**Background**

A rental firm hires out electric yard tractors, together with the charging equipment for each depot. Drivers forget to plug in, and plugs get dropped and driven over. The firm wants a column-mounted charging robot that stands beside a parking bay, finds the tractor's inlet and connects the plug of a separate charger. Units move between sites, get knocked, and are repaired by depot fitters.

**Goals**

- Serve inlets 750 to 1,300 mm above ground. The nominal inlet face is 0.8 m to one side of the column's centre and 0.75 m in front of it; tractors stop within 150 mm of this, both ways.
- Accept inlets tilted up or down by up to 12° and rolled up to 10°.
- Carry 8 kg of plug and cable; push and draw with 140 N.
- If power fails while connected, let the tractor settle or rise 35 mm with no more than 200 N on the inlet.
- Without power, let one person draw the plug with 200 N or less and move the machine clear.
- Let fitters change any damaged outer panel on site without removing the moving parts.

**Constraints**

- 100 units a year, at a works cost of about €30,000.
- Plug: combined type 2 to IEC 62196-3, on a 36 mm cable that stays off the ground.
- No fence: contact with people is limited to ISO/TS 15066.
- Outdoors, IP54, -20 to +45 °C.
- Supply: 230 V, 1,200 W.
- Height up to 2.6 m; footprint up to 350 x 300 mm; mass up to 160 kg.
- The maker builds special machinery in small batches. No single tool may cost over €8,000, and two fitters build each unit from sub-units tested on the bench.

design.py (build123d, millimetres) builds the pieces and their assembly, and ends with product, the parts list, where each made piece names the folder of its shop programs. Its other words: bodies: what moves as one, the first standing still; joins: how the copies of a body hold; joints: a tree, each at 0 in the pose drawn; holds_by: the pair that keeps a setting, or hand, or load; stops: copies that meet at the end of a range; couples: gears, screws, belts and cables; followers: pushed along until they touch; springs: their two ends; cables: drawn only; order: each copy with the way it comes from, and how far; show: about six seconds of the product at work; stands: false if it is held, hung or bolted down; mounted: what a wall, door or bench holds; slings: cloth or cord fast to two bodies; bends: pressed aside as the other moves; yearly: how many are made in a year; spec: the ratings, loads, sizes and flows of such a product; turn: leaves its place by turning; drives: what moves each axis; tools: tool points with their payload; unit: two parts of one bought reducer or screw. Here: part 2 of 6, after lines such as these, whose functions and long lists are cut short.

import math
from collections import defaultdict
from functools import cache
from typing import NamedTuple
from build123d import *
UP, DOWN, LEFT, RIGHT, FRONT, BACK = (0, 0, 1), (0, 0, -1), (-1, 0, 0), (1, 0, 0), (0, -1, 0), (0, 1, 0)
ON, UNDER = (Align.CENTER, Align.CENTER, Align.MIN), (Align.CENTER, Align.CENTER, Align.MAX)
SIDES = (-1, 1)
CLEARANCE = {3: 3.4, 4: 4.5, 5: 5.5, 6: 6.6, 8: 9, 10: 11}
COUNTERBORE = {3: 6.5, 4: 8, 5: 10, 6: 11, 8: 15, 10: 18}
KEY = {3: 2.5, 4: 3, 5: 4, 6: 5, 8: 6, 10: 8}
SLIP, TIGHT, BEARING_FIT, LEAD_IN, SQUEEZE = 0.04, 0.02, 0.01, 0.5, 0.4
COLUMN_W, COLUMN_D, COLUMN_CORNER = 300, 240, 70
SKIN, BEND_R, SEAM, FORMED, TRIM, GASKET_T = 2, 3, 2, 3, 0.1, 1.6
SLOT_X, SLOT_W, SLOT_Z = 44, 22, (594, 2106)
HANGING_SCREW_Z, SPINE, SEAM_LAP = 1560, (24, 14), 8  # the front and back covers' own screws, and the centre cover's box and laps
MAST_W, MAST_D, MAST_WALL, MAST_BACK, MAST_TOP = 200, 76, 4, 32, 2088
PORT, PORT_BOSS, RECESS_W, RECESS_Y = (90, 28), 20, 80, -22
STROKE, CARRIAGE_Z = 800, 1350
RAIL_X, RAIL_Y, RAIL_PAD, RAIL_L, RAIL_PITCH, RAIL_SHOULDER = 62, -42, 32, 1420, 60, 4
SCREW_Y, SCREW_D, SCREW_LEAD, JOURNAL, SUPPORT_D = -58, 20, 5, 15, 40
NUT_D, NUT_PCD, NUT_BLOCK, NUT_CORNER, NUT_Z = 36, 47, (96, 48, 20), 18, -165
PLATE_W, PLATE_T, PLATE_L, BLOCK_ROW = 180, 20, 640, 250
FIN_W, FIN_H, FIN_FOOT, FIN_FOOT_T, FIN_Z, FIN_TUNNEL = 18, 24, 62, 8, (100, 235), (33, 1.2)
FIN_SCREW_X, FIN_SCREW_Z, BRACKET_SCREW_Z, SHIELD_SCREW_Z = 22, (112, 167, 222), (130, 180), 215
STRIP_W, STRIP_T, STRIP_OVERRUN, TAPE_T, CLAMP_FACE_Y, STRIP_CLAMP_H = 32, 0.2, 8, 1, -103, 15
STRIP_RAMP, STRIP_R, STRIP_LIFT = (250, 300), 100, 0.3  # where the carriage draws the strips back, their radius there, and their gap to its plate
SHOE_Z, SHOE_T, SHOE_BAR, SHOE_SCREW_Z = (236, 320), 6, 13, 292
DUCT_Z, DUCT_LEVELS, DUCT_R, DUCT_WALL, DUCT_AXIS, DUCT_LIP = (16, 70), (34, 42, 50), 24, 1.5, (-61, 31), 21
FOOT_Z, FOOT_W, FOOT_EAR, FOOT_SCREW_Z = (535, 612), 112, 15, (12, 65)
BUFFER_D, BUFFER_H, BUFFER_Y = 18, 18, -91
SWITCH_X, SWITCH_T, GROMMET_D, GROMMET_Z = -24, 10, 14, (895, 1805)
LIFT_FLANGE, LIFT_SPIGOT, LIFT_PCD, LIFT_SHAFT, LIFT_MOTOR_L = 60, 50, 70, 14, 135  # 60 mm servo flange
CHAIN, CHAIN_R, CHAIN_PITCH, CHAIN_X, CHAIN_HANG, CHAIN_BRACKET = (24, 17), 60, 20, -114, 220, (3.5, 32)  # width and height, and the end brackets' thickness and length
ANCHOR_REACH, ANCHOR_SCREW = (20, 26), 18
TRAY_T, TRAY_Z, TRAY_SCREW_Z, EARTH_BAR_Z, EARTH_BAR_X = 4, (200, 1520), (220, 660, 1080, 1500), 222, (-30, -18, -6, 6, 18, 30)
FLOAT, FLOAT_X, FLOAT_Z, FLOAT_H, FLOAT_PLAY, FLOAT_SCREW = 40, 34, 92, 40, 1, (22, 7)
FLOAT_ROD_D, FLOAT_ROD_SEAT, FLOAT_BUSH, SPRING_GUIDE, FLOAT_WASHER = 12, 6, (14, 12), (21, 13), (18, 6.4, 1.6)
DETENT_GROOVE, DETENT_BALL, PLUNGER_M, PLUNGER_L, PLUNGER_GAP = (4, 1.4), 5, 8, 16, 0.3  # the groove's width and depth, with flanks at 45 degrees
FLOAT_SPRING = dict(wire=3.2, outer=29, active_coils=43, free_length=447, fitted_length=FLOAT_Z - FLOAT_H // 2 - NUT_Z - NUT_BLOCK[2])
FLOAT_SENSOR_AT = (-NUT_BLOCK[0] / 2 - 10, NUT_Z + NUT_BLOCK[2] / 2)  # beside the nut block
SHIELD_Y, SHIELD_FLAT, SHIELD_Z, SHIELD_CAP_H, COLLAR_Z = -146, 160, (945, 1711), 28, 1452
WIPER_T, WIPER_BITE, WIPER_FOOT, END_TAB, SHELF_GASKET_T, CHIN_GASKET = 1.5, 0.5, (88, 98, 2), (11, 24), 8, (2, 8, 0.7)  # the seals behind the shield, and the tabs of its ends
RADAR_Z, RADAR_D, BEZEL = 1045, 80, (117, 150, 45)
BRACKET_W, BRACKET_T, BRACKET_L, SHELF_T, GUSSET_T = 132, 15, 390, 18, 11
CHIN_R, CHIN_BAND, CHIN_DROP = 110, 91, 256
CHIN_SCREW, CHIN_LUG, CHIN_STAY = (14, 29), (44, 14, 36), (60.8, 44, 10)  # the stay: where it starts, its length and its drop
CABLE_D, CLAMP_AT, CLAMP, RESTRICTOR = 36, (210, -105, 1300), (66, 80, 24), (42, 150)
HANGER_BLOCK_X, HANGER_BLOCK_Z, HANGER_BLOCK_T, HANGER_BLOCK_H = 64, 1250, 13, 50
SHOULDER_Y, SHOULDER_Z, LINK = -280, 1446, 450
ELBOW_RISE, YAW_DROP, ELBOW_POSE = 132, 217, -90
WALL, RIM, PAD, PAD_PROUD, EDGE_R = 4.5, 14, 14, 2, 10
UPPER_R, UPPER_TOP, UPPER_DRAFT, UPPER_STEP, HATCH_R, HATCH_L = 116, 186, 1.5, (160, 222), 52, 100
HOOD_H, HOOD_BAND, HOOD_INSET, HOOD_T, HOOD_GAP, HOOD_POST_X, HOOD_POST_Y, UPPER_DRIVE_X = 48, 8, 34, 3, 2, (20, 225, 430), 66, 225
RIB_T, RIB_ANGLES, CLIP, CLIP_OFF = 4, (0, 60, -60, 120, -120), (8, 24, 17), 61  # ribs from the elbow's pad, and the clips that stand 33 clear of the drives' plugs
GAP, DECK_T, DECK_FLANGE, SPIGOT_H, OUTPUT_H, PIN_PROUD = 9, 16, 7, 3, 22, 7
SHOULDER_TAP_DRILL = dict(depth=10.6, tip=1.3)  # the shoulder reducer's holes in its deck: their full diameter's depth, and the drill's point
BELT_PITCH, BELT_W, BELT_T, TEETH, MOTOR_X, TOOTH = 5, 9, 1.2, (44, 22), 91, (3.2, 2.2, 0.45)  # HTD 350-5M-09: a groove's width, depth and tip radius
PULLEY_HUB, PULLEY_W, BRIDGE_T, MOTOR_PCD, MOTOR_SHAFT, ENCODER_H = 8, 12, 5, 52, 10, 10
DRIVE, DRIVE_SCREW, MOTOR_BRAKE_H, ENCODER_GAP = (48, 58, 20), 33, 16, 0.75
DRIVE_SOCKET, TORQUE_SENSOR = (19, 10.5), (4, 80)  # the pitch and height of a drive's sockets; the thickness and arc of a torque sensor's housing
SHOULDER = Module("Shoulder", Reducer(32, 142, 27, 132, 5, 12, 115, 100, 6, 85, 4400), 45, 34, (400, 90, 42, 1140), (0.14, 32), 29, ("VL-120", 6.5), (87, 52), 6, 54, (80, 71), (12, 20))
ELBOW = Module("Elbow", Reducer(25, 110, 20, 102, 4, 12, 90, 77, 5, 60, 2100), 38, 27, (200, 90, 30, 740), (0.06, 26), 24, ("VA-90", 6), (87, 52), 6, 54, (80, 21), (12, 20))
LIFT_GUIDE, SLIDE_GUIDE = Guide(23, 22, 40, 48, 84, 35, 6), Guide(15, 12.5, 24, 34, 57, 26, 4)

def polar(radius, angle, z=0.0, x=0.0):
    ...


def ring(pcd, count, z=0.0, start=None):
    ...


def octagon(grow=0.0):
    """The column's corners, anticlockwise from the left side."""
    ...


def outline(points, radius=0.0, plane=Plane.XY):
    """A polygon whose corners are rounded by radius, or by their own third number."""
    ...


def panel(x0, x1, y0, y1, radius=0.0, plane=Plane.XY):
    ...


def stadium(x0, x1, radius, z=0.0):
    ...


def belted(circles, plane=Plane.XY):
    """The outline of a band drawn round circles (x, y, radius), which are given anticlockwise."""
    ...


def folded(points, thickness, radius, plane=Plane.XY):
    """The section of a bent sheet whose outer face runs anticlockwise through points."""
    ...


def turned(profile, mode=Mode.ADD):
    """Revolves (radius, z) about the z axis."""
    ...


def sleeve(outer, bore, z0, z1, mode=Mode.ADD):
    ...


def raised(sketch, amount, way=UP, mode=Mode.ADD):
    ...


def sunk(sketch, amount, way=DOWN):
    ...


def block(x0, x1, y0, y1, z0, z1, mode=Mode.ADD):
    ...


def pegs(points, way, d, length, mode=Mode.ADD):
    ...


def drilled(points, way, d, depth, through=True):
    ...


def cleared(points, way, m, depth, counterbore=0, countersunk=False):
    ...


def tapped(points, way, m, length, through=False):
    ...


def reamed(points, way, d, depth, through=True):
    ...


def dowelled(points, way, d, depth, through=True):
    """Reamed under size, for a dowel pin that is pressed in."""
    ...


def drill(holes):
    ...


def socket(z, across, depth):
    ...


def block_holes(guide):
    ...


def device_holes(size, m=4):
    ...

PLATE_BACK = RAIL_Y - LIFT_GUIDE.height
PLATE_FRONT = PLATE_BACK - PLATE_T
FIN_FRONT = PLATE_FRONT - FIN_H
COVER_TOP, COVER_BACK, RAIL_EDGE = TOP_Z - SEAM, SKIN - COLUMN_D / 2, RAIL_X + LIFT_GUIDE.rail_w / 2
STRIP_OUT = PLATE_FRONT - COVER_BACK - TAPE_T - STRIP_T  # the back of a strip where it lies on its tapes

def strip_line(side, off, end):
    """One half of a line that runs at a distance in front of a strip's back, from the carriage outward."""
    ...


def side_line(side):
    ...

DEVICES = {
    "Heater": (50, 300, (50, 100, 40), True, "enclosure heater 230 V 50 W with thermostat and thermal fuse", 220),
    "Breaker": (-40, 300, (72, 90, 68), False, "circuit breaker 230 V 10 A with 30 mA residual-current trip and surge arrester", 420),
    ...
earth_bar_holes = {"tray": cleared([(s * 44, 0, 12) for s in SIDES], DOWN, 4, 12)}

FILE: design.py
tray_holes = {
    "earth": tapped([(x, EARTH_BAR_Z, TRAY_T) for x, _, _ in earth_bar_holes["tray"].points], DOWN, 4, TRAY_T, True),
    "mast": cleared([(s * PORT[0], z, TRAY_T) for s in SIDES for z in TRAY_SCREW_Z], DOWN, 5, TRAY_T),
    "leads": drilled([(-SWITCH_X, GROMMET_Z[0], TRAY_T)], DOWN, GROMMET_D, TRAY_T),
    "units": tapped([(x, z + p[1], TRAY_T) for x, z, size, *_ in DEVICES.values() for p in device_holes(size)["ears"].points], DOWN, 4, TRAY_T, True),
}


def make_electronics_tray():
    with BuildPart() as tray:
        raised(panel(-MAST_W / 2, MAST_W / 2, *TRAY_Z, 6), TRAY_T)
        drill(tray_holes)
    return tray.part


def make_earth_bar():
    """A terminal of its own for each earth wire; their clamping screws are left out"""
    with BuildPart() as bar:
        block(-50, 50, -5, 5, 0, 12)
        pegs([(x, -5, 6) for x in EARTH_BAR_X], BACK, 4.5, 10, Mode.SUBTRACT)
        drill(earth_bar_holes)
    return bar.part


def make_gland():
    with BuildPart() as gland:
        turned([(5, -10), (10, -10), (10, 0), (11, 0), (11, 20), (8, 26), (5, 26)])
        with BuildSketch():
            RegularPolygon(12, 6, major_radius=False)
            Circle(10, mode=Mode.SUBTRACT)
        extrude(amount=5)
    return gland.part


def make_panel_unit(d, head, body):
    """A button, switch or vent with a threaded neck of diameter d; the panel's face is z = 0, and its contact block is left out"""
    with BuildPart() as unit:
        turned([(0, -body), (d / 2, -body), (d / 2, 0), (d / 2 + 4, 0), (d / 2 + 4, head[1] * 0.4), (head[0] / 2, head[1] * 0.5), (head[0] / 2, head[1], head[1] * 0.3), (0, head[1])])
    return unit.part


def make_panel_nut(d):
    with BuildPart() as nut:
        with BuildSketch():
            RegularPolygon(d / 2 + 3, 6, major_radius=False)
            Circle(d / 2, mode=Mode.SUBTRACT)
        extrude(amount=5)
    return nut.part


# ---------------------------------------------------------------- lift

lift_motor_holes = {"flange": cleared(ring(LIFT_PCD, 4, -8), UP, 5, 8)}


def make_lift_motor():
    a = LIFT_FLANGE / 2
    with BuildPart() as motor:
        sunk_corner = [(i * (a - 5), j * (a - 5), -8) for i in SIDES for j in SIDES]
        raised(panel(-a, a, -a, a, 3), LIFT_MOTOR_L, DOWN)
        with Locations(*sunk_corner):
            Box(12, 12, LIFT_MOTOR_L, align=UNDER, mode=Mode.SUBTRACT)
        sleeve(LIFT_SPIGOT - SLIP, 0, 0, 3)
        block(a, a + 10, -10, 10, -110, -60)  # its two sockets
        sleeve(LIFT_SHAFT + 0.1, 0, -120, 3, Mode.SUBTRACT)
        sleeve(31, 0, -76, -14, Mode.SUBTRACT)
        drill(lift_motor_holes)
    return motor.part


def make_lift_rotor():
    with BuildPart() as rotor:
        turned([(0, -119), (LIFT_SHAFT / 2, -119), (LIFT_SHAFT / 2, -75), (15, -75), (15, -15), (LIFT_SHAFT / 2, -15), (LIFT_SHAFT / 2, 29.5), (LIFT_SHAFT / 2 - 0.5, 30), (0, 30)])
    return rotor.part


def make_coupling():
    """Two clamp hubs and their spider, which takes up the 0.7 mm that mast and screw differ by between summer and winter."""
    with BuildPart() as coupling:
        turned([(LIFT_SHAFT / 2, 0), (16, 0), (16, 16), (15, 16), (15, 26), (16, 26), (16, 42), (6, 42), (6, 21), (LIFT_SHAFT / 2, 21)])
    return coupling.part


SCREW_END, THREAD_Z = FOOT_Z[0] + 36, (FOOT_Z[1], MAST_TOP - 2)


def make_ball_screw():
    """With the cap off, a key in its top end winds the lift without power: 2.1 Nm slips the brake and raises the arm."""
    (z0, z1), r, j = THREAD_Z, SCREW_D / 2, JOURNAL / 2
    with BuildPart() as screw:
        turned([(0, SCREW_END), (6, SCREW_END), (6, z0 - 14), (j + TIGHT / 2, z0 - 13), (j + TIGHT / 2, z0), (r, z0), (r, z1), (j, z1), (j, z1 + 45), (0, z1 + 45)])
        socket(z1 + 45, KEY[8], 8)
    return screw.part


ball_nut_holes = {"flange": cleared(ring(NUT_PCD, 4, -10), UP, 6, 10)}


def make_ball_nut():
    with BuildPart() as nut:
        with BuildSketch():
            Circle(29)
            Rectangle(60, 44, mode=Mode.INTERSECT)
        extrude(amount=-10)
        sleeve(NUT_D - SLIP, 0, 0, 41)
        sleeve(SCREW_D + 0.1, 0, -10, 41, Mode.SUBTRACT)
        drill(ball_nut_holes)
    return nut.part


support_holes = {"flange": cleared(ring(50, 4, 15), DOWN, 5, 15, 6)}


def make_screw_support():
    with BuildPart() as support:
        raised(panel(-26, 26, -26, 26, 6), 15)
        sleeve(SUPPORT_D - SLIP, 0, -17, 0)
        sleeve(22.1, 0, -17, 15, Mode.SUBTRACT)
        drill(support_holes)
    return support.part


def make_buffer():
    with BuildPart() as buffer:
        turned([(0, -8), (2.5, -8), (2.5, 0), (BUFFER_D / 2, 0), (BUFFER_D / 2 - 1, BUFFER_H, 2), (0, BUFFER_H)])
    return buffer.part


switch_holes = {"mast": cleared([(0, s * 6, SWITCH_T) for s in SIDES], DOWN, 3, SWITCH_T, 4)}


def make_limit_switch():
    with BuildPart() as switch:
        raised(panel(-8, 8, -14, 14, 2), SWITCH_T)
        drill(switch_holes)
    return switch.part


FLOAT_RODS = [(s * FLOAT_X, 0) for s in SIDES]
nut_block_holes = {
    "nut": tapped(ring(NUT_PCD, 4), UP, 6, 13),
    "rods": cleared([(x, y, 0) for x, y in FLOAT_RODS], UP, 6, NUT_BLOCK[2], 6.5),
}
float_block_holes = {
    "bushes": reamed([(x, y, FLOAT_H / 2) for x, y in FLOAT_RODS], DOWN, FLOAT_BUSH[0], FLOAT_H),
    "plate": tapped([(i * FLOAT_SCREW[0], PLATE_BACK - SCREW_Y, j * FLOAT_SCREW[1]) for i in SIDES for j in SIDES], BACK, 6, 12),
    "plungers": tapped([(x, PLATE_BACK - SCREW_Y, 0) for x, _ in FLOAT_RODS], BACK, PLUNGER_M, 19, True),
}


def float_outline(play, z=0.0):
    """Between the rails, with its back corners cut off for the mast's recess; play is its distance from the carriage plate."""
    w, d = NUT_BLOCK[0] / 2, NUT_BLOCK[1] / 2
    half = [(w, play - d), (w, d - NUT_CORNER), (w - NUT_CORNER, d)]
    return outline(half + [(-x, y) for x, y in half[::-1]], 3, Plane.XY.offset(z))


def make_nut_block():
    """Carries the float's rods and springs, in line with the screw, so that the nut bears no moment."""
    with BuildPart() as holder:
        raised(float_outline(FLOAT_PLAY), NUT_BLOCK[2])
        sleeve(NUT_D, 0, 0, NUT_BLOCK[2], Mode.SUBTRACT)
        pegs([(x, y, NUT_BLOCK[2]) for x, y in FLOAT_RODS], DOWN, FLOAT_ROD_D + 0.1, FLOAT_ROD_SEAT, Mode.SUBTRACT)
        drill(nut_block_holes)
    return holder.part


def make_float_block():
    """Bolted to the carriage plate; it stands on the springs, and slides on their rods."""
    with BuildPart() as slider:
        raised(float_outline(0, -FLOAT_H / 2), FLOAT_H)
        sleeve(SCREW_D + 4, 0, -FLOAT_H / 2, FLOAT_H / 2, Mode.SUBTRACT)
        drill(float_block_holes)
    return slider.part


FLOAT_ROD_Z = (NUT_Z + NUT_BLOCK[2] - FLOAT_ROD_SEAT - FLOAT_Z, FLOAT_H / 2 + FLOAT)  # its ends, from its groove
float_rod_holes = {"foot": tapped([(0, 0, FLOAT_ROD_Z[0])], UP, 6, 15), "top": tapped([(0, 0, FLOAT_ROD_Z[1])], DOWN, 6, 15)}
DETENT_SEAT = (FLOAT_ROD_D - DETENT_GROOVE[0]) / 2 + DETENT_BALL / math.sqrt(2)  # from the rod's axis to the ball's centre, as it sits in the groove


def float_rod_profile():
    r, (low, high), half, depth = FLOAT_ROD_D / 2, FLOAT_ROD_Z, DETENT_GROOVE[0] / 2, DETENT_GROOVE[1]
    return [(0, low), (r - LEAD_IN, low), (r, low + LEAD_IN), (r, -half), (r - depth, depth - half), (r - depth, half - depth), (r, half), (r, high - LEAD_IN), (r - LEAD_IN, high), (0, high)]


def make_float_rod():
    with BuildPart() as rod:
        turned(float_rod_profile())
        drill(float_rod_holes)
    return rod.part


def make_spring_guide():
    """Keeps the long spring straight, and ends the float's way down."""
    with BuildPart() as guide:
        sleeve(*SPRING_GUIDE, 0, FLOAT_SPRING["fitted_length"] - FLOAT)
    return guide.part


def make_plunger():
    """Its mouth is z = 0; the spring inside is left out"""
    with BuildPart() as plunger:
        sleeve(PLUNGER_M, 0, 0, PLUNGER_L)
        sleeve(DETENT_BALL + 0.1, 0, 0, 10, Mode.SUBTRACT)
        socket(PLUNGER_L, PLUNGER_M / 2, 4)
    return plunger.part


def make_ball(d):
    with BuildPart() as ball:
        Sphere(d / 2)
    return ball.part


# Carriage plate and fins lie flat: x across the column, y up it, and z to the front.
ANCHOR_X = CHAIN_X + CHAIN[0] / 2 + CHAIN_BRACKET[0] + ANCHOR_REACH[0]
shoe_holes = {"plate": cleared([(s * (SLOT_X + FIN_SCREW_X), SHOE_SCREW_Z, SHOE_T) for s in SIDES] + [(s * (SLOT_X - FIN_SCREW_X), SHOE_SCREW_Z, SHOE_T) for s in SIDES], DOWN, 4, SHOE_T)}
duct_holes = {"plate": cleared([(k * FIN_SCREW_X - SLOT_X, z, SHOE_T) for k in SIDES for z in (DUCT_Z[0] + 5, DUCT_Z[1] - 5)], DOWN, 4, SHOE_T)}
plate_holes = {
    "shoes": tapped([(x, j * y, PLATE_T) for j in SIDES for x, y, _ in shoe_holes["plate"].points], DOWN, 4, 10),
    "duct": tapped([(x, y, PLATE_T) for x, y, _ in duct_holes["plate"].points], DOWN, 4, 10),
    "earth": tapped([(-RAIL_X, 84, PLATE_T)], DOWN, 6, PLATE_T, True),
    "sensor": tapped([(FLOAT_SENSOR_AT[0], FLOAT_SENSOR_AT[1] + y, 0) for _, y, _ in switch_holes["mast"].points], UP, 3, 6),
    "blocks": cleared([(i * RAIL_X + p[0], j * BLOCK_ROW + p[1], PLATE_T) for i in SIDES for j in SIDES for p in block_holes(LIFT_GUIDE)["table"].points], DOWN, 6, PLATE_T, 8),
    "float": cleared([(x, FLOAT_Z + z, PLATE_T) for x, _, z in float_block_holes["plate"].points], DOWN, 6, PLATE_T, 9),
    "fins": tapped([(i * SLOT_X + k * FIN_SCREW_X, j * z, PLATE_T) for i in SIDES for j in SIDES for k in SIDES for z in FIN_SCREW_Z], DOWN, 6, PLATE_T, True),
    "anchor": tapped([(ANCHOR_X, s * 9, PLATE_T) for s in SIDES], DOWN, 5, PLATE_T, True),
}


def make_carriage_plate():
    w, h, waist = PLATE_W / 2, PLATE_L / 2, SLOT_X + FIN_FOOT / 2
    edge = [(waist, 30, 12), (waist, 205, 12), (w, 222, 6), (w, h, 6)]
    half = [(x, -y, r) for x, y, r in edge[::-1]] + [(w, -16, 4), (w, 16, 4)] + edge
    with BuildPart() as plate:
        raised(outline(half + [(-x, y, r) for x, y, r in half[::-1]]), PLATE_T)
        for s in SIDES:  # lightening windows
            sunk(panel(-14, 14, s * 40, s * 285, 11), PLATE_T, UP)
        drill(plate_holes)
    return plate.part


fin_holes = {
    "plate": cleared([(k * FIN_SCREW_X, z, FIN_FOOT_T) for k in SIDES for z in FIN_SCREW_Z], DOWN, 6, FIN_FOOT_T, countersunk=True),
    "bracket": tapped([(0, z, FIN_H) for z in BRACKET_SCREW_Z], DOWN, 8, 14),
    "shield": tapped([(0, SHIELD_SCREW_Z, FIN_H)], DOWN, 5, 11),
}


def make_fin():
    with BuildPart() as fin:
        block(-FIN_FOOT / 2, FIN_FOOT / 2, *FIN_Z, 0, FIN_FOOT_T)
        block(-FIN_W / 2, FIN_W / 2, *FIN_Z, 0, FIN_H)
        block(-FIN_TUNNEL[0] / 2, FIN_TUNNEL[0] / 2, *FIN_Z, 0, FIN_TUNNEL[1], Mode.SUBTRACT)  # tunnel for the slot strip
        drill(fin_holes)
    return fin.part


def make_strip_shoe():
    """Its bars hold both strips back, its ramps lay them on their tapes again, and its middle is a glide behind the centre cover."""
    (y0, y1), w, way, play = SHOE_Z, SLOT_X + FIN_SCREW_X + 6, FIN_TUNNEL[0] / 2, 0.15
    with BuildPart() as shoe:
        block(-w, w, y0, y1, 0, SHOE_T)
        block(-SPINE[0] / 2 - 2, SPINE[0] / 2 + 2, y0, y1, PLATE_FRONT - COVER_BACK - SPINE[1] - 0.5, SHOE_T, Mode.SUBTRACT)
        for s in SIDES:
            side = Plane.YZ.offset(s * SLOT_X)
            extrude(outline([(0, 0), (0, STRIP_LIFT + STRIP_T + play), *strip_line(1, STRIP_T + play, y1), (y1, 0)], plane=side), way, both=True, mode=Mode.SUBTRACT)
            block(s * SLOT_X - way, s * SLOT_X + way, y0 + SHOE_BAR, y1, 0, SHOE_T, Mode.SUBTRACT)
            with BuildPart(mode=Mode.PRIVATE) as ramp:
                extrude(outline([(0, -1), (0, STRIP_LIFT - play), *strip_line(1, -play, y1), (y1, -1)], plane=side), way, both=True)
                block(-w, w, y0 + SHOE_BAR + 8, y1, 0, STRIP_OUT, Mode.INTERSECT)
            add(ramp.part)
        drill(shoe_holes)
    return shoe.part


def duct_arc(half):
    """A quarter ring about the cables' bend, which leads from behind the cover out through the slot."""
    with BuildSketch(Plane.XZ) as arc, Locations(DUCT_AXIS):
        Circle(DUCT_R + half)
        Circle(DUCT_R - half, mode=Mode.SUBTRACT)
        Rectangle(2 * DUCT_R, 2 * DUCT_R, align=(Align.MIN, Align.MAX), mode=Mode.INTERSECT)
    return arc.sketch


def make_cable_duct():
    """Takes the arm's cables past the strip and the slot's edges."""
    (y0, y1), (low, _, high), half = DUCT_Z, DUCT_LEVELS, 4.2
    with BuildPart() as duct:
        block(-SLOT_X - FIN_SCREW_X - 6, FIN_SCREW_X + 6 - SLOT_X, y0, y1, 0, SHOE_T)
        raised(duct_arc(half + DUCT_WALL).moved(Pos(0, low - 5, 0)), high - low + 11, BACK)
        sunk(duct_arc(half).moved(Pos(0, low - 3, 0)), high - low + 7, BACK)
        block(-2 * SLOT_X, DUCT_AXIS[0], low - 3, high + 4, 0, SHOE_T, Mode.SUBTRACT)
        block(-2 * SLOT_X, -SLOT_X, low - 3, high + 4, 0, FIN_TUNNEL[1], Mode.SUBTRACT)  # the cables' entry is open to the strip's tunnel
        block(-SLOT_X - FIN_TUNNEL[0] / 2, FIN_TUNNEL[0] / 2 - SLOT_X, y0, y1, 0, FIN_TUNNEL[1], Mode.SUBTRACT)
        block(SLOT_W / 2 - SLOT_X - 0.5, 0, y0, y1, SHOE_T, DUCT_AXIS[1], Mode.SUBTRACT)  # the centre cover goes on past its mouth
        block(DUCT_AXIS[0] + DUCT_R, 0, low - 3, high + 4, DUCT_LIP, DUCT_AXIS[1], Mode.SUBTRACT)  # a blunt lip there
        drill(duct_holes)
    return duct.part


anchor_holes = {"screws": cleared([(0, 8, s * 9) for s in SIDES], FRONT, 5, 8), "chain": drilled([(-ANCHOR_REACH[0], ANCHOR_SCREW, s * 8) for s in SIDES], RIGHT, 2.3, 10)}


def make_cable_anchor():
    """An angle for an end bracket of the energy chain."""
    x, y = ANCHOR_REACH
    with BuildPart() as anchor:
        extrude(outline([(8, 0), (8, 8), (10 - x, 8), (10 - x, y), (-x, y), (-x, 0)], 2), CHAIN_BRACKET[1] / 2, both=True)
        drill(anchor_holes)
    return anchor.part


CHAIN_END = CARRIAGE_Z - CHAIN_BRACKET[1] / 2
CHAIN_LOOP, CHAIN_ENDS = CHAIN_END - CHAIN_HANG, ("Energy chain fixed end", "Energy chain moving end")
CHAIN_SCREWS = {  # the heads' seats at the fixed and at the moving end, and the way that they face
    "frame": ([(-MAST_W / 2 - ANCHOR_SCREW, CHAIN_R - CHAIN[1] / 2, CARRIAGE_Z + s * 8) for s in SIDES], BACK),
    "carriage": ([(CHAIN_X + CHAIN[0] / 2, PLATE_BACK + ANCHOR_SCREW, CARRIAGE_Z + s * 8) for s in SIDES], LEFT),
}


def make_chain_end(side):
    """The energy chain's last link and end bracket, on the mast (1) or the carriage (-1); the links between are laid like a flat cable"""
    (w, h), (t, length), (points, way) = CHAIN, CHAIN_BRACKET, CHAIN_SCREWS["frame" if side > 0 else "carriage"]
    x0, x1, y0, y1, low = CHAIN_X - w / 2, CHAIN_X + w / 2, side * (CHAIN_R - h / 2), side * (CHAIN_R + h / 2), CHAIN_END - CHAIN_PITCH
    with BuildPart() as link:
        block(x0, x1, y0, y1, low, CHAIN_END)
        block(x0 + 3, x1 - 3, y0 + 2 * side, y1 - 2 * side, low, CHAIN_END, Mode.SUBTRACT)
        block(*((x0, x1, y0 - t, y0) if side > 0 else (x1, x1 + t, y0, y1)), CHAIN_END - 12, CHAIN_END + length)
        pegs(points, tuple(-v for v in way), 3.4, t, Mode.SUBTRACT)
    return link.part


# ---------------------------------------------------------------- carriage

# The bracket lies on its back: x across the column, y up it from the carriage's middle, z to the front.
SHELF_Y, AXIS_Z = SHOULDER_Z - CARRIAGE_Z, FIN_FRONT - SHOULDER_Y
LUG_Y = SHELF_Y - CHIN_DROP + FORMED
SHOULDER_STOPS = [polar(SHOULDER.pin[0], 90 + s * 40) for s in SIDES]  # the shelf's two stop pins, from the shoulder's axis toward the column
bracket_holes = {
    "fins": cleared([(i * SLOT_X, j * z, BRACKET_T) for i in SIDES for j in SIDES for z in BRACKET_SCREW_Z], DOWN, 8, BRACKET_T, 6),
    "chin": tapped([(s * CHIN_SCREW[0], LUG_Y, CHIN_SCREW[1]) for s in SIDES], BACK, 5, CHIN_LUG[1], True),
    "output": cleared([(x, SHELF_Y - SHELF_T - 3, AXIS_Z + y) for x, y, _ in ring(SHOULDER.reducer.out_pcd, 8)], BACK, 6, SHELF_T + 3, 4),
    "pins": dowelled([(x, SHELF_Y, AXIS_Z - y) for x, y, _ in SHOULDER_STOPS], FRONT, SHOULDER.dowel[0], SHELF_T - 2, False),
    "stay": tapped([(0, SHELF_Y - CHIN_STAY[2], AXIS_Z + CHIN_STAY[0])], DOWN, 5, 9.5),
    "hanger": tapped([(HANGER_BLOCK_X, HANGER_BLOCK_Z - CARRIAGE_Z + s * 12, 8) for s in SIDES], LEFT, 5, 11.5),
}
BRACKET_WINDOW, SHELF_WAY = (-52, 30, -26, 64), 44
LEAD_GROOVE, LEAD_GROOVE_DEPTH = (-28, -20, -BRACKET_L / 2 - 6, 0), 7  # in the back, for the radar's lead
HANGER_SEAT = (HANGER_BLOCK_X, HANGER_BLOCK_X + 24, *[HANGER_BLOCK_Z - CARRIAGE_Z + s * (HANGER_BLOCK_H / 2 + 9) for s in SIDES], 8.5)


def bracket_casting(stock=0.0):
    """Back plate, shelf and two gussets, drafted from the back; stock lies on the back and on top of the shelf."""
    w, h, lean = BRACKET_W / 2, BRACKET_L / 2, math.tan(math.radians(1))
    reach = AXIS_Z + w
    with BuildPart() as casting:
        extrude(panel(-w, w, -h, h, 8, Plane.XY.offset(-stock)), BRACKET_T + stock, taper=1)
        nose = w - 1 - AXIS_Z * lean
        with BuildPart(mode=Mode.PRIVATE) as shelf:
            grow = stock + bool(stock) * reach * lean
            raised(outline([(SHELF_Y - SHELF_T - reach * lean, 4), (SHELF_Y + grow, 4), (SHELF_Y + stock, reach), (SHELF_Y - SHELF_T, reach)], plane=Plane.YZ.offset(-w)), BRACKET_W, RIGHT)
            with BuildSketch(Plane.XZ) as plan:
                add(outline([(-w + 1, 0), (w - 1, 0), (nose, AXIS_Z), (-nose, AXIS_Z)]))
                with Locations((0, AXIS_Z)):
                    Circle(nose)
            extrude(plan.sketch, h, both=True, mode=Mode.INTERSECT)
        add(shelf.part)
        for s in SIDES:
            with BuildPart(mode=Mode.PRIVATE) as gusset:
                tip = 100
                raised(outline([(s * (w - 2), 4), (s * (w - 2 - GUSSET_T), 4), (s * (w - 2 - GUSSET_T + tip * lean), tip), (s * (w - 2 - tip * lean), tip)], plane=Plane.XZ.offset(-SHELF_Y + 4)), 220, FRONT)
                extrude(outline([(SHELF_Y, 0), (SHELF_Y, tip), (SHELF_Y - 36, tip, 15), (-112, 10), (-112, 0)], plane=Plane.YZ), w, both=True, mode=Mode.INTERSECT)
            add(gusset.part)
        lug_w, lug_t, lug_h = CHIN_LUG
        extrude(panel(-lug_w / 2, lug_w / 2, LUG_Y, LUG_Y + lug_t, 3, Plane.XY.offset(4)), lug_h - 4, taper=1)
    return casting.part


def make_shoulder_bracket():
    with BuildPart() as bracket:
        add(bracket_casting())
        sunk(panel(*BRACKET_WINDOW, 12), BRACKET_T, UP)
        sunk(panel(*HANGER_SEAT), BRACKET_T, UP)
        sunk(panel(*LEAD_GROOVE), LEAD_GROOVE_DEPTH, UP)
        block(-20, 20, SHELF_Y - SHELF_T - 2, SHELF_Y, AXIS_Z + CHIN_STAY[0], AXIS_Z + BRACKET_W, Mode.SUBTRACT)
        pegs([(0, SHELF_Y, AXIS_Z)], FRONT, SHOULDER.reducer.pilot, SPIGOT_H + 1, Mode.SUBTRACT)
        pegs([(0, SHELF_Y, AXIS_Z)], FRONT, SHELF_WAY, SHELF_T + 4, Mode.SUBTRACT)
        drill(bracket_holes)
    return bracket.part


SHIELD_SHEET, COLLAR_SHEET = (SHIELD_Z[0] + SHIELD_CAP_H, COLLAR_Z), (COLLAR_Z, SHIELD_Z[1] - SHIELD_CAP_H)
SHIELD_WING = (COLUMN_W - SHIELD_FLAT) / 2
SHIELD_LINE = [(-COLUMN_W / 2, SHIELD_Y + SHIELD_WING), (-SHIELD_FLAT / 2, SHIELD_Y), (SHIELD_FLAT / 2, SHIELD_Y), (COLUMN_W / 2, SHIELD_Y + SHIELD_WING)]
WING = Plane((SHIELD_FLAT / 2 + SHIELD_WING * 0.6, SHIELD_Y + SHIELD_WING * 0.6, CLAMP_AT[2] - CLAMP[2]), x_dir=(1, 1, 0), z_dir=UP)
HANGER_SCREWS = [(s * 15, -32) for s in SIDES]
BEZEL_SCREWS = [(s * (BEZEL[0] / 2 - 6), j * 24) for s in SIDES for j in SIDES]
SHIELD_WINDOWS = [
    (-BRACKET_W / 2 - 1, BRACKET_W / 2 + 1, CARRIAGE_Z - 100, COLLAR_Z + 10, 4),
    (-CHIN_LUG[0] / 2 - 2, CHIN_LUG[0] / 2 + 2, SHOULDER_Z - CHIN_DROP + 1, CARRIAGE_Z, 3),
    (-BEZEL[0] / 2 + 11.5, BEZEL[0] / 2 - 11.5, RADAR_Z - BEZEL[1] / 2 + 11.5, RADAR_Z + BEZEL[1] / 2 - 11.5, BEZEL[2] - 11.5),
]
LAP_WAYS = [(-s * math.sqrt(0.5), math.sqrt(0.5), 0) for s in SIDES]
LAP, LAP_PITCH, END_SCREW = (24, 56, 4), 32, 8


def wing_point(side, z):
    return (side * (SHIELD_FLAT + SHIELD_WING) / 2, SHIELD_Y + SHIELD_WING / 2, z)

def carriage_sheet_holes(way, end):
    """Holes of the collar (1) or the shield (-1): to the fins, the lap strips and the end piece."""
    return {"fins": cleared([(s * SLOT_X, SHIELD_Y, CARRIAGE_Z + way * SHIELD_SCREW_Z) for s in SIDES], BACK, 5, SKIN)} | {
        s: cleared([wing_point(s, z) for z in (COLLAR_Z + way * LAP_PITCH / 2, end - way * END_SCREW)], inward, 4, SKIN) for s, inward in zip(SIDES, LAP_WAYS)}


collar_holes = carriage_sheet_holes(1, COLLAR_SHEET[1])
shield_holes = carriage_sheet_holes(-1, SHIELD_SHEET[0]) | {
    "bezel": drilled([(x, SHIELD_Y + SKIN, RADAR_Z + z) for x, z in BEZEL_SCREWS], FRONT, 3.4, SKIN),
    "hanger": cleared([tuple(WING.from_local_coords((x, 0, z))) for x, z in HANGER_SCREWS], tuple(WING.y_dir), 6, SKIN),
}


def make_carriage_sheet(levels, holes, windows=()):
    with BuildPart() as sheet:
        raised(folded(SHIELD_LINE, SKIN, BEND_R, Plane.XY.offset(levels[0])), levels[1] - levels[0])
        for window in windows:
            sunk(panel(*window, Plane.XZ.offset(-SHIELD_Y)), SKIN, BACK)
        drill(holes)
    return sheet.part


lap_holes = {"sheets": tapped([(0, s * LAP_PITCH / 2, 0) for s in SIDES], UP, 4, LAP[2], True)}


def make_lap_strip():
    w, h, t = LAP
    with BuildPart() as strip:
        raised(panel(-w / 2, w / 2, -h / 2, h / 2, 4), t)
        drill(lap_holes)
    return strip.part


shield_end_holes = {s: drilled([tuple(Vector(wing_point(s, END_SCREW)) + Vector(way) * (SKIN + 0.1))], way, 2.8, 11) for s, way in zip(SIDES, LAP_WAYS)}


def make_shield_end():
    """Closes an end of the carriage's covers round the column; two tabs reach behind their wings and take the screws."""
    def plan(inset, drop):
        x, y = SHIELD_FLAT / 2 - inset * math.tan(math.pi / 8), SHIELD_Y + inset
        return outline([(-x, y, SKIN + BEND_R), (x, y, SKIN + BEND_R), (x + 90, y + 90), (-x - 90, y + 90)], plane=Plane.XY.offset(-drop))

    w, h = COLUMN_W / 2, SHIELD_CAP_H
    with BuildPart() as piece:
        loft([plan(0, 0), plan(0, 8), plan(9, h)], ruled=True)
        extrude(outline([(-w, 0), (w, 0), (w, -8), (w - 18, -h), (18 - w, -h), (-w, -8)], plane=Plane.XZ), 200, mode=Mode.INTERSECT)
        extrude(outline(octagon(SKIN + 3), 9), 40, both=True, mode=Mode.SUBTRACT)
        for s, way in zip(SIDES, LAP_WAYS):
            with Locations(Plane(wing_point(s, -4), x_dir=way, z_dir=UP)), Locations((SKIN + 0.1, 0, 0)):
                Box(*END_TAB, 20, align=(Align.MIN, Align.CENTER, Align.MIN))
        drill(shield_end_holes)
    return piece.part


# A wing's own axes: x along it from its bend, and y from its outer face toward the column
WING_AXES = Plane((SHIELD_FLAT / 2, SHIELD_Y, 0), x_dir=(1, 1, 0), z_dir=UP)
SIDE_EDGE = WING_AXES.to_local_coords(Vector(side_line(1)[0]))  # the side cover's front edge
WIPER_Z = (SHIELD_SHEET[0] + WIPER_T, COLLAR_SHEET[1] - WIPER_T)


def make_end_wiper():
    """A blade on the inner face of each shield end. It wipes the covers, and a tongue reaches through each slot to the strip; the upper one sheds rain past the side wipers."""
    end, tab, lip, slot = SHIELD_WING * math.sqrt(2), END_TAB[1] / 2, SIDE_EDGE.Y + WIPER_BITE, SLOT_W / 2
    wing = [(end / 2 - tab, SKIN), (end / 2 - tab, SKIN + 0.1 + END_TAB[0]), (end / 2 + tab, SKIN + 0.1 + END_TAB[0]), (end / 2 + tab, SKIN), (end, SKIN), (end, lip), (SIDE_EDGE.X, lip), (SIDE_EDGE.X, lip + SKIN)]
    corner, front = octagon(-WIPER_BITE)[2]
    tongue = [(SLOT_X + slot, front), (SLOT_X + slot, COVER_BACK + TAPE_T), (SLOT_X - slot, COVER_BACK + TAPE_T), (SLOT_X - slot, front)]
    half = [(SHIELD_FLAT / 2 - SKIN * math.tan(math.pi / 8), SHIELD_Y + SKIN, BEND_R), *[tuple(WING_AXES.from_local_coords((x, y, 0)))[:2] for x, y in wing], (corner, front, SKIN + BEND_R), *tongue]
    with BuildPart() as blade:
        raised(outline(half + [(-x, *rest) for x, *rest in half[::-1]]), WIPER_T)
    return blade.part


def make_side_wiper():
    """Stuck inside a wing's edge, in the wing's axes; its lip leans outward, and is drawn into the side cover that it wipes."""
    (x0, x1, t), tip = WIPER_FOOT, SIDE_EDGE.Y + WIPER_BITE
    section = [(x0, SKIN), (x1, SKIN), (x1, SKIN + t), (x0 + 2.5, SKIN + t), (x1, tip), (x1 - 1.2, tip), (x0, SKIN + t)]
    with BuildPart() as wiper:
        extrude(outline(section), (WIPER_Z[1] - WIPER_Z[0]) / 2, both=True)
    return wiper.part


def make_shelf_gasket():
    """Foam on the bracket's shelf, which the collar's lower edge squeezes by a quarter."""
    w = SHIELD_WINDOWS[0][1] + SQUEEZE
    with BuildPart() as gasket:
        raised(panel(-w, w, SHIELD_Y - 3, FIN_FRONT - BRACKET_T, 1), SHELF_GASKET_T)
    return gasket.part


bezel_holes = {"radar": cleared(ring(50, 3, -17, 90), UP, 3, 3), "lead": drilled([(0, BEZEL[1] / 2 - 12, -9)], FRONT, 6, 6)}


def make_radar_bezel():
    def plan(inset, z):
        return panel(inset - BEZEL[0] / 2, BEZEL[0] / 2 - inset, inset - BEZEL[1] / 2, BEZEL[1] / 2 - inset, BEZEL[2] - inset, Plane.XY.offset(z))

    with BuildPart() as bezel:
        loft([plan(0, 0), plan(0, 7), plan(3, 10)], ruled=True)
        raised(plan(12, 0), 17, DOWN)
        loft([plan(16, -14), plan(14, 6), plan(10, 10)], ruled=True, mode=Mode.SUBTRACT)
        pegs([(x, y, 0) for x, y in BEZEL_SCREWS], UP, 2.3, 8.2, Mode.SUBTRACT)
        drill(bezel_holes)
    return bezel.part


radar_holes = {"bezel": tapped(ring(50, 3, 0, 90), UP, 3, 7, True)}


def make_radar():
    with BuildPart() as radar:
        turned([(0, 0), (RADAR_D / 2, 0), (RADAR_D / 2, 13, 5), (0, 15)])
        drill(radar_holes)
    return radar.part


CHIN_BACK = SHIELD_Y - SHOULDER_Y
chin_holes = {"bracket": cleared([(s * CHIN_SCREW[0], AXIS_Z - CHIN_SCREW[1], -CHIN_DROP) for s in SIDES], UP, 5, FORMED),
              "stay": cleared([(0, -sum(CHIN_STAY[:2]) - GASKET_T - FORMED - SQUEEZE, -CHIN_STAY[2])], BACK, 5, FORMED + 1)}


def chin_plan(y, radius, half, z, back=0.0, inset=0.0, pinch=0.0):
    """An arc about y, and two tangents that meet the shield at a half width."""
    reach = math.hypot(half, CHIN_BACK - y)
    x, rise, _ = polar(radius - inset, math.degrees(math.atan2(CHIN_BACK - y, half) - math.acos(radius / reach)))
    corner = [(half - inset - pinch, CHIN_BACK)] + [(half - inset - pinch - 1, CHIN_BACK + back)] * bool(back)
    with BuildSketch(Plane.XY.offset(z)) as plan:
        with BuildLine():
            ThreePointArc((-x, y + rise), (0, y - radius + inset), (x, y + rise))
            Polyline((x, y + rise), *corner, *[(-a, b) for a, b in corner[::-1]], (-x, y + rise))
        make_face()
    return plan.sketch


def chin_body(inset=0.0):
    """The dark housing under the shoulder, before it is trimmed; its origin is the shoulder's output face."""
    w = SHIELD_FLAT / 2
    rows = ((0, CHIN_R + 1, w, 18, 30), (0, CHIN_R - 4.5, w - 5.5, 10 - CHIN_BAND + inset * 0.2, 22), (9, CHIN_R - 10, w - 7, inset * 0.4 - 12 - CHIN_BAND, 20))
    with BuildPart() as body:
        loft([chin_plan(*row, inset) for row in rows] + [chin_plan(162 + inset / 4, 70, w - 14, inset - CHIN_DROP, 10, inset * 0.35, inset * 0.65)], ruled=True)
        fillet(body.edges().filter_by(lambda e: e.center().Z < inset + 0.1 - CHIN_DROP and e.center().Y < CHIN_BACK + 9), 7 - inset)
    return body.part


def make_chin():
    with BuildPart() as chin:
        add(chin_body())
        add(chin_body(FORMED), mode=Mode.SUBTRACT)
        split(bisect_by=Plane.XZ.offset(TRIM - CHIN_BACK), keep=Keep.TOP)
        split(bisect_by=Plane.XY.offset(-FORMED - TRIM), keep=Keep.BOTTOM)
        drill(chin_holes)
    return chin.part


def make_chin_plate():
    with BuildPart() as plate:
        raised(chin_plan(0, CHIN_R, SHIELD_FLAT / 2 - 1, 0), FORMED)
        sunk(stadium(0, 200, BRACKET_W / 2 - 0.5).rotate(Axis.Z, 90), FORMED, UP)
    return plate.part


def make_chin_gasket():
    """Foam under the chin plate, which closes its gap round the cast shelf."""
    (t, lap, bite), r, lean = CHIN_GASKET, BRACKET_W / 2, math.tan(math.radians(1))
    with BuildPart() as gasket:
        raised(stadium(0, CHIN_BACK, r + lap).rotate(Axis.Z, 90), t, DOWN)
        sunk(belted([(0, 0, r - 1 - AXIS_Z * lean - bite), (0, AXIS_Z, r - 1 - bite)]), t)
        split(bisect_by=Plane.XZ.offset(-CHIN_BACK), keep=Keep.TOP)
    return gasket.part


CLAMP_SCREWS = [(i * 26, j * 28) for i in SIDES for j in SIDES]
HANGER_T, HANGER_R, HANGER_W, HANGER_LINE = 5, 8, 60, [(0, -46), (0, 0), (-14, 0)]
hanger_holes = {
    "shield": cleared([(x, -HANGER_T, z) for x, z in HANGER_SCREWS], BACK, 6, HANGER_T),
    "clamp": cleared([tuple(WING.to_local_coords(Vector(CLAMP_AT[0] + x, CLAMP_AT[1] + y, WING.origin.Z))) for x, y in CLAMP_SCREWS], DOWN, 6, HANGER_T),
}


def hanger_plan():
    corners = [WING.to_local_coords(Vector(CLAMP_AT[0] + i * CLAMP[0] / 2, CLAMP_AT[1] + j * CLAMP[1] / 2, 0)) for i, j in ((-1, -1), (1, -1), (1, 1))]
    root = HANGER_LINE[-1][0]
    return [(-HANGER_W / 2, root, 0), *[(p.X, p.Y, 6) for p in corners], (69, root, 6), (HANGER_W / 2, root, 0)]


def make_cable_hanger():
    with BuildPart() as hanger:
        raised(folded(HANGER_LINE, HANGER_T, HANGER_R, Plane.YZ.offset(-HANGER_W / 2)), HANGER_W, RIGHT)
        raised(outline(hanger_plan()), HANGER_T, DOWN)
        drill(hanger_holes)
    return hanger.part


BLOCK_Y, BLOCK_LOW = FIN_FRONT - BRACKET_T, HANGER_BLOCK_Z - HANGER_BLOCK_H / 2
BLOCK_LINE = [(HANGER_BLOCK_X, BLOCK_Y), (SHIELD_FLAT / 2 + BLOCK_Y - SHIELD_Y - SKIN * math.sqrt(2), BLOCK_Y), tuple(WING.from_local_coords((24, SKIN, 0)))[:2]]
hanger_block_holes = {
    "bracket": cleared([(x + 10, FIN_FRONT - z, CARRIAGE_Z + y - BLOCK_LOW) for x, y, z in bracket_holes["hanger"].points], LEFT, 5, 10),
    "hanger": tapped([tuple(WING.from_local_coords((x, SKIN, z - BLOCK_LOW))) for x, z in HANGER_SCREWS], tuple(WING.y_dir), 6, HANGER_BLOCK_T, True),
}


def screw_slot(x, y, z):
    r = COUNTERBORE[5] / 2
    return belted([(y - 14, z, r), (y, z, r)], Plane.YZ.offset(x))


def make_hanger_block():
    """Lies behind the shield's wing, and leads the pull of the charging cable into the bracket."""
    with BuildPart() as arm:
        raised(folded(BLOCK_LINE, HANGER_BLOCK_T, 8.5), HANGER_BLOCK_H)
        for seat in hanger_block_holes["bracket"].points:
            sunk(screw_slot(*seat), 22, RIGHT)
        drill(hanger_block_holes)
    return arm.part


cable_clamp_holes = {"bolts": cleared([(x, y, CLAMP[2]) for x, y in CLAMP_SCREWS], DOWN, 6, CLAMP[2])}


def make_cable_clamp():
    """One half; together they close 1 mm under the rubber sleeve's size, and grip the charging cable through it over 80 mm."""
    w, length, h = CLAMP
    with BuildPart() as clamp:
        extrude(outline([(-w / 2, 0), (w / 2, 0), (w / 2, h, 2), (-w / 2, h, 2)], plane=Plane.XZ), length / 2, both=True)
        pegs([(0, -length / 2, 0)], BACK, RESTRICTOR[0] - 1, length, Mode.SUBTRACT)
        drill(cable_clamp_holes)
    return clamp.part


def make_bend_restrictor():
    """Lines the clamp, and tapers beyond each of its mouths."""
    r, end, mouth = RESTRICTOR[0] / 2, RESTRICTOR[1] / 2, CLAMP[1] / 2 + 0.2
    half = [(r, mouth), (r + 2.5, mouth), (r + 2.5, mouth + 6), (CABLE_D / 2 + 2, end), (CABLE_D / 2 + 1, end), (CABLE_D / 2, end - 6)]
    with BuildPart() as restrictor:
        turned(half + [(a, -z) for a, z in half[::-1]])
    return restrictor.part


# ---------------------------------------------------------------- shoulder, elbow and yaw modules

LINK_FACE, DECK_UNDER = -GAP - DECK_FLANGE, -GAP - DECK_T
PULLEY_D = [round(n * BELT_PITCH / math.pi - 1.14, 2) for n in TEETH]


def pulley_z(j):
    return -OUTPUT_H - j.length - 2


def belt_z(j):
    return pulley_z(j) - PULLEY_HUB - PULLEY_W / 2


def bridge_z(j):
    """The bridge's far face, on which motor and encoder sit."""
    return pulley_z(j) - PULLEY_HUB - PULLEY_W - 7 - BRIDGE_T


def posts(j, z):
    return [polar(j.reducer.case_d / 2 + 7, s * 120, z) for s in SIDES] + [(MOTOR_X - 10, s * j.post_y, z) for s in SIDES]


def deck_screws(j, z):
    radius, reach = j.opening
    return [polar(radius + 8, a, z, reach * (abs(a) < 90)) for a in range(-144, 181, 36)]


def case_holes(r, z, way):
    return {"flange": cleared(ring(r.case_pcd, r.case_n, z), way, r.case_m, r.case_t)}


def output_holes(r):
    return {"face": tapped(ring(r.out_pcd, 8), DOWN, r.out_m, 3 * r.out_m + 1 if r.out_m < 5 else 14, True)}


def make_reducer_case(j):
    r, top = j.reducer, -OUTPUT_H
    bottom, back, cover, room = top - r.case_t, top - j.length, r.case_pcd / 2 - r.case_m - 1, r.out_d / 2 - 6
    with BuildPart() as case:
        turned([(room, top), (r.case_d / 2 - LEAD_IN, top), (r.case_d / 2 - SLIP / 2, top - LEAD_IN), (r.case_d / 2 - SLIP / 2, bottom), (cover, bottom), (cover, back), (j.shaft_d / 2 + 2.05, back), (j.shaft_d / 2 + 2.05, bottom + 3), (room, bottom + 3)])
        drill(case_holes(r, bottom, UP))
    return case.part


def torque_sensor_rim(j):
    return j.reducer.case_pcd / 2 - j.reducer.case_m - 2


def make_torque_sensor(j):
    """The amplifier on the reducer's back, which reads two strain bridges on the flexspline; these are left out"""
    t, arc = TORQUE_SENSOR
    section = panel(j.shaft_d / 2 + 9, torque_sensor_rim(j), -OUTPUT_H - j.length - t, -OUTPUT_H - j.length, plane=Plane.XZ)
    with BuildPart() as sensor:
        revolve(section.rotate(Axis.Z, -90 - arc / 2), Axis.Z, arc)
    return sensor.part


def make_reducer_output(r, height, bore):
    """Circular spline and the inner ring of the crossed roller bearing."""
    inner = r.out_d / 2 - 6.05
    with BuildPart() as output:
        turned([(bore / 2, SPIGOT_H), (r.pilot / 2 - LEAD_IN, SPIGOT_H), (r.pilot / 2 - SLIP / 2, SPIGOT_H - LEAD_IN), (r.pilot / 2 - SLIP / 2, 0), (r.out_d / 2, 0), (r.out_d / 2, 0.1 - height), (inner, 0.1 - height),
                (inner, -height - 12), (inner - 4, -height - 12), (inner - 4, -height), (bore / 2, -height)])
        drill(output_holes(r))
    return output.part


def make_wave_generator(j):
    r, lobe, bore = j.shaft_d / 2, j.reducer.out_d / 2 - 10.1, j.tube_d / 2 + 1
    end = pulley_z(j) - PULLEY_HUB - PULLEY_W
    with BuildPart() as shaft:
        turned([(bore, -OUTPUT_H - 1), (lobe, -OUTPUT_H - 1), (lobe, -OUTPUT_H - 11), (r + 2, -OUTPUT_H - 11), (r + 2, pulley_z(j)), (r - SLIP / 2, pulley_z(j)), (r - SLIP / 2, end + LEAD_IN), (r - LEAD_IN, end), (bore, end)])
    return shaft.part


def deck_holes(j):
    r = j.reducer
    case = tapped(ring(r.case_pcd, r.case_n, -OUTPUT_H), UP, r.case_m, 9 if j is SHOULDER else 7)
    return {
        "link": cleared(deck_screws(j, -GAP), DOWN, j.deck_m, DECK_FLANGE, countersunk=True),
        "pins": dowelled([polar(j.pin[0], s * j.pin[1], -GAP) for s in SIDES], DOWN, j.dowel[0], DECK_T),
        "case": case._replace(**SHOULDER_TAP_DRILL) if j is SHOULDER else case,  # blind, under the face that the seal runs on
        "posts": tapped(posts(j, DECK_UNDER), UP, 5, 10),
    }


def make_deck(j):
    (radius, reach), r = j.opening, j.reducer
    with BuildPart() as deck:
        raised(stadium(0, reach, radius + 16, -GAP), DECK_FLANGE, DOWN)
        raised(stadium(0, reach, radius - 0.1, -GAP), DECK_T, DOWN)
        sleeve(r.case_d, 0, DECK_UNDER, -OUTPUT_H, Mode.SUBTRACT)
        sleeve(r.out_d + 2, 0, DECK_UNDER, 0, Mode.SUBTRACT)
        drill(deck_holes(j))
    return deck.part


def make_v_ring(j):
    """As fitted: its body is stretched onto the output and backed by the next link, and its lip is bent against the deck."""
    r, section, body = j.reducer.out_d / 2, j.seal[1], 6.8 if j.seal[0].startswith("VA") else 6
    bore, lip = r - min(0.022 * r, 0.98), r + section
    with BuildPart() as seal:
        turned([(bore, 0), (r + 0.6 * section, 0), (lip, -0.8 * body), (r + 1.5, 1 - body), (lip + 0.5, 0.8 - GAP), (lip + 0.5, -GAP), (lip - 0.5, -GAP), (r, -0.3 - body), (bore, -body)])
    return seal.part


def tube_profile(j):
    """Its collar lies on the output's pilot, the encoder's ring stops on its step, and both mouths are flared for the cables."""
    r, bore, end, top = j.tube_d / 2, j.tube_d / 2 - 1.5, bridge_z(j) - ENCODER_H + 1, SPIGOT_H + 4
    return [(bore, end + 3), (bore + 0.15, end + 1), (bore + 0.6, end), (r - 0.5, end), (r - 0.3, end + 0.2), (r - 0.3, end + 8), (r, end + 8), (r, SPIGOT_H), (r + 3, SPIGOT_H), (r + 3, top),
            (r + 1.5, top), (bore + 1.6, top - 1.2), (bore + 0.4, top - 3), (bore, top - 5)]


def make_cable_tube(j):
    with BuildPart() as tube:
        turned(tube_profile(j))
    return tube.part


def pulley_holes(j):
    return {a: tapped([polar(j.shaft_d / 2 + 7, a, PULLEY_W + PULLEY_HUB / 2)], polar(-1, a), 4, 8, True) for a in (90, 180)}


def pulley_profile(j):
    bore, hub, rim, top = j.shaft_d / 2, j.shaft_d / 2 + 7, PULLEY_D[0] / 2, PULLEY_W + PULLEY_HUB
    return [(bore, 0), (rim, 0), (rim, PULLEY_W), (hub, PULLEY_W), (hub, top - LEAD_IN), (hub - LEAD_IN, top), (bore + LEAD_IN, top), (bore, top - LEAD_IN)]


@cache
def tooth_gaps(d, count):
    """What the HTD 5M grooves take from a rim: each has a round floor, and rounded tips at its mouth."""
    width, depth, tip = TOOTH
    with BuildSketch() as wheel:
        Circle(d / 2)
        with PolarLocations(d / 2, count):
            SlotOverall(2 * depth, width, mode=Mode.SUBTRACT)
        fillet([v for v in wheel.vertices() if math.hypot(v.X, v.Y) > d / 2 - 0.01 and abs(v.Y) > 0.01], tip)
    with BuildSketch() as gaps:
        Circle(d / 2 + 1)
        add(wheel.sketch, mode=Mode.SUBTRACT)
    return gaps.sketch


def make_pulley(j):
    with BuildPart() as pulley:
        turned(pulley_profile(j))
        sunk(tooth_gaps(PULLEY_D[0], TEETH[0]), PULLEY_W, UP)
        drill(pulley_holes(j))
    return pulley.part


def make_motor_pulley():
    r, w = PULLEY_D[1] / 2, PULLEY_W / 2
    with BuildPart() as pulley:
        turned([(MOTOR_SHAFT / 2, -w - 1), (r + 3, -w - 1), (r + 3, -w), (r, -w), (r, w), (r + 3, w), (r + 3, w + 1), (11, w + 1), (11, w + 9), (MOTOR_SHAFT / 2, w + 9)])
        extrude(tooth_gaps(PULLEY_D[1], TEETH[1]), w, both=True, mode=Mode.SUBTRACT)
    return pulley.part


def make_belt():
    with BuildPart() as belt:
        for grow, mode in ((BELT_T, Mode.ADD), (0.02, Mode.SUBTRACT)):
            extrude(belted([(0, 0, PULLEY_D[0] / 2 + grow), (MOTOR_X, 0, PULLEY_D[1] / 2 + grow)]), BELT_W / 2, both=True, mode=mode)
    return belt.part


def encoder_holes(j):
    return {"bridge": cleared([(0, s * (j.tube_d / 2 + 10), -ENCODER_H) for s in SIDES], UP, 3, ENCODER_H)}


def bridge_holes(j):
    return {"posts": cleared(posts(j, 0), UP, 5, BRIDGE_T), "encoder": tapped([(x, y, 0) for x, y, _ in encoder_holes(j)["bridge"].points], UP, 3, BRIDGE_T, True)}


def make_bridge(j):
    """Carries motor and output encoder; the motor slides in its slots to tension the belt."""
    (a, b, _), (c, d, _) = posts(j, 0)[1::2]
    with BuildPart() as bridge:
        raised(belted([(a, b, 7), (a, -b, 7), (c, -d, 7), (MOTOR_X, 0, 37), (c, d, 7)]), BRIDGE_T)
        with BuildSketch():
            Circle(j.tube_d / 2 + 5 + ENCODER_GAP)  # passes the encoder's ring
            with Locations((MOTOR_X, 0)):
                SlotCenterToCenter(4, 22)
                with Locations(*ring(MOTOR_PCD, 4)):
                    SlotCenterToCenter(4, CLEARANCE[4])
        extrude(amount=BRIDGE_T, mode=Mode.SUBTRACT)
        drill(bridge_holes(j))
    return bridge.part


motor_holes = {"face": tapped(ring(MOTOR_PCD, 4), DOWN, 4, 9, True)}


def make_flat_motor(j):
    """With its encoder and spring-applied parking brake on the back."""
    (_, d, length, _), brake = j.motor, j.brake[1] / 2
    with BuildPart() as motor:
        turned([(MOTOR_SHAFT / 2 + 0.05, 2), (10.9, 2), (10.9, 0), (d / 2, 0), (d / 2, 6 - length, 2), (brake, 6 - length), (brake, -length - MOTOR_BRAKE_H, 1), (0, -length - MOTOR_BRAKE_H), (0, -20), (21, -20), (21, -5), (MOTOR_SHAFT / 2 + 0.05, -5)])
        drill(motor_holes)
    return motor.part


def make_motor_shaft():
    with BuildPart() as shaft:
        turned([(0, -19.5), (20.5, -19.5), (20.5, -5.5), (MOTOR_SHAFT / 2, -5.5), (MOTOR_SHAFT / 2, 32.5), (MOTOR_SHAFT / 2 - LEAD_IN, 33), (0, 33)])
    return shaft.part


def make_encoder_head(j):
    with BuildPart() as head:
        sleeve(j.tube_d + 28, j.tube_d + 10 + 2 * ENCODER_GAP, -ENCODER_H, 0)
        drill(encoder_holes(j))
    return head.part


# ---------------------------------------------------------------- links: hollow sand castings

def stepped(points):
    """Takes away what lies inside a side view's outline."""
    extrude(outline(points, plane=Plane.XZ), 200, both=True, mode=Mode.SUBTRACT)


def drafted(plan, depth, draft):
    """Sinks a plan downward, narrowing by the draft."""
    extrude(Face(plan.face().outer_wire()) if plan.face().normal_at().Z < 0 else -plan.face(), depth, taper=draft)


def rim_of(part, which):
    """The edges between the upright walls and the faces that look up (1) or down (-1)."""
    faces = part.faces().filter_by(lambda f: f.normal_at().Z * which > 0.3)
    edges = [e for f in faces for e in f.edges()]
    return [e for e in edges if sum(e.is_same(other) for other in edges) == 1]


def output_seat(r, x, z):
    """Recess for the pilot of the next reducer's output, and the cable way through it."""
    pegs([(x, 0, z)], UP, r.pilot, SPIGOT_H + 1, Mode.SUBTRACT)
    pegs([(x, 0, z)], UP, r.pilot - 16, PAD, Mode.SUBTRACT)


def tip_holes(j, z):
    r = j.reducer
    return {"output": cleared([(LINK + x, y, z + PAD) for x, y, _ in ring(r.out_pcd, 8)], DOWN, r.out_m, PAD), "pin": dowelled([(LINK - j.pin[0], 0, z)], UP, j.dowel[0], PAD + PAD_PROUD)}


def drive_screws(x, z):
    return [(x, p[1], z) for p in device_holes(DRIVE, 3)["ears"].points]


upper_holes = tip_holes(ELBOW, ELBOW_RISE) | {
    "deck": tapped(deck_screws(SHOULDER, -LINK_FACE), UP, 6, RIM, True),
    "drive": tapped(drive_screws(UPPER_DRIVE_X, UPPER_TOP), DOWN, 3, 9, True),
    "hood": tapped([(x, s * HOOD_POST_Y, UPPER_TOP) for x in HOOD_POST_X for s in SIDES], DOWN, 4, 9, True),
}
UPPER_PAD, SPOT_FACE, HAND_HOLES = (LINK - ELBOW.pin[0] + 38, LINK, 50), 90, ((0, HATCH_L), (LINK, LINK))


@cache
def upper_arm_body(inset=0.0):
    """Deep at the root, where the shoulder's drive lies, and stepped so that the forearm folds under it."""
    (x0, x1), floor, under = UPPER_STEP, (RIM if inset else 0) - LINK_FACE, ELBOW_RISE + PAD_PROUD + inset
    top = UPPER_TOP - inset
    with BuildPart() as body:
        drafted(stadium(0, LINK, UPPER_R - inset, top), top - floor, UPPER_DRAFT)
        slope = (x1 - x0) / (ELBOW_RISE + LINK_FACE)
        x0, x1 = (x0 + (z + LINK_FACE) * slope - inset * math.hypot(1, slope) for z in (0, under))
        stepped([(x0, 0), (700, 0), (700, under), (x1, under, 12 + inset)])
        fillet(rim_of(body.part, -1) + rim_of(body.part, 1) * bool(inset), 4 if inset else 6)
    return body.part


def boss(x0, x1, radius, z, height):
    """A cast pad with sloping flanks, whose face lies at z; it widens over height toward its wall."""
    with BuildPart() as pad:
        loft([stadium(x0, x1, radius, z), stadium(x0, x1, radius + abs(height) * 0.4, z + height)], ruled=True)
    return pad.part


def upper_arm_room():
    pad = ELBOW_RISE + PAD + PAD_PROUD
    rib = outline([(SPOT_FACE / 2 + 2, ELBOW_RISE), (1.2 * UPPER_R, ELBOW_RISE), (1.2 * UPPER_R, UPPER_TOP), (HATCH_R + 5, UPPER_TOP), (SPOT_FACE / 2 + 2, pad)], plane=Plane.XZ)
    with BuildPart() as room:
        add(upper_arm_body(WALL))
        add(boss(*UPPER_PAD, pad, -PAD), mode=Mode.SUBTRACT)
        for angle in RIB_ANGLES:  # they tie the pad, from which the outer arm hangs, to walls and roof
            extrude(rib.moved(Location((LINK, 0, 0), (0, 0, angle))), RIB_T / 2, both=True, mode=Mode.SUBTRACT)
        for name in ("drive", "hood"):
            with Locations(*[(x, y, UPPER_TOP - 9) for x, y, _ in upper_holes[name].points]):
                Cone(6, 9, 6, align=ON, mode=Mode.SUBTRACT)
    return room.part


def make_upper_arm():
    with BuildPart() as arm:
        add(upper_arm_body())
        add(boss(*UPPER_PAD, ELBOW_RISE, PAD_PROUD + 1))
        add(upper_arm_room(), mode=Mode.SUBTRACT)
        sunk(stadium(0, SHOULDER.opening[1], SHOULDER.opening[0], -LINK_FACE), RIM + 1, UP)
        for span in HAND_HOLES:
            sunk(stadium(*span, HATCH_R, UPPER_TOP), WALL + 1)
        pegs([(LINK, 0, ELBOW_RISE + PAD)], UP, SPOT_FACE, PAD_PROUD, Mode.SUBTRACT)
        output_seat(ELBOW.reducer, LINK, ELBOW_RISE)
        drill(upper_holes)
    return arm.part


RUN_H, PAIR = 11, 5  # the harness's two cables run so high over a drive's seat, and so far to each side of its middle
POWER_D, BUS_D = 8, 6


def make_cable_clip():
    """Grips the harness before a drive, so that a joint's twist doesn't reach the plugs."""
    t, w, h = CLIP
    with BuildPart() as clip:
        extrude(panel(-w / 2, w / 2, 0, h, 1.5, Plane.YZ), t / 2, both=True)
        for y, d in ((-PAIR, POWER_D), (PAIR, BUS_D)):
            pegs([(-t / 2, y, RUN_H)], RIGHT, d, t, Mode.SUBTRACT)
            block(-t, t, y - 0.4 * d, y + 0.4 * d, RUN_H, h, Mode.SUBTRACT)
    return clip.part


hood_holes = {"posts": cleared([(x, y, HOOD_H) for x, y, _ in upper_holes["hood"].points], DOWN, 4, HOOD_T)}


def hood_body(inset=0.0, skirt=0.0):
    r, lean = UPPER_R - inset, inset * 0.4
    side = [(0, -skirt), (r + skirt * 0.07, -skirt), (r - 0.7, HOOD_BAND - lean, 10 - inset), (r - HOOD_INSET + lean * 1.3, HOOD_H - inset, 16 - inset), (0, HOOD_H - inset)]
    with BuildPart() as body:
        revolve(outline(side, plane=Plane.YZ), Axis.Z, 180)
        extrude(body.faces().filter_by(Plane.YZ), LINK / 2, dir=RIGHT)
        mirror(about=Plane.YZ.offset(LINK / 2))
    return body.part
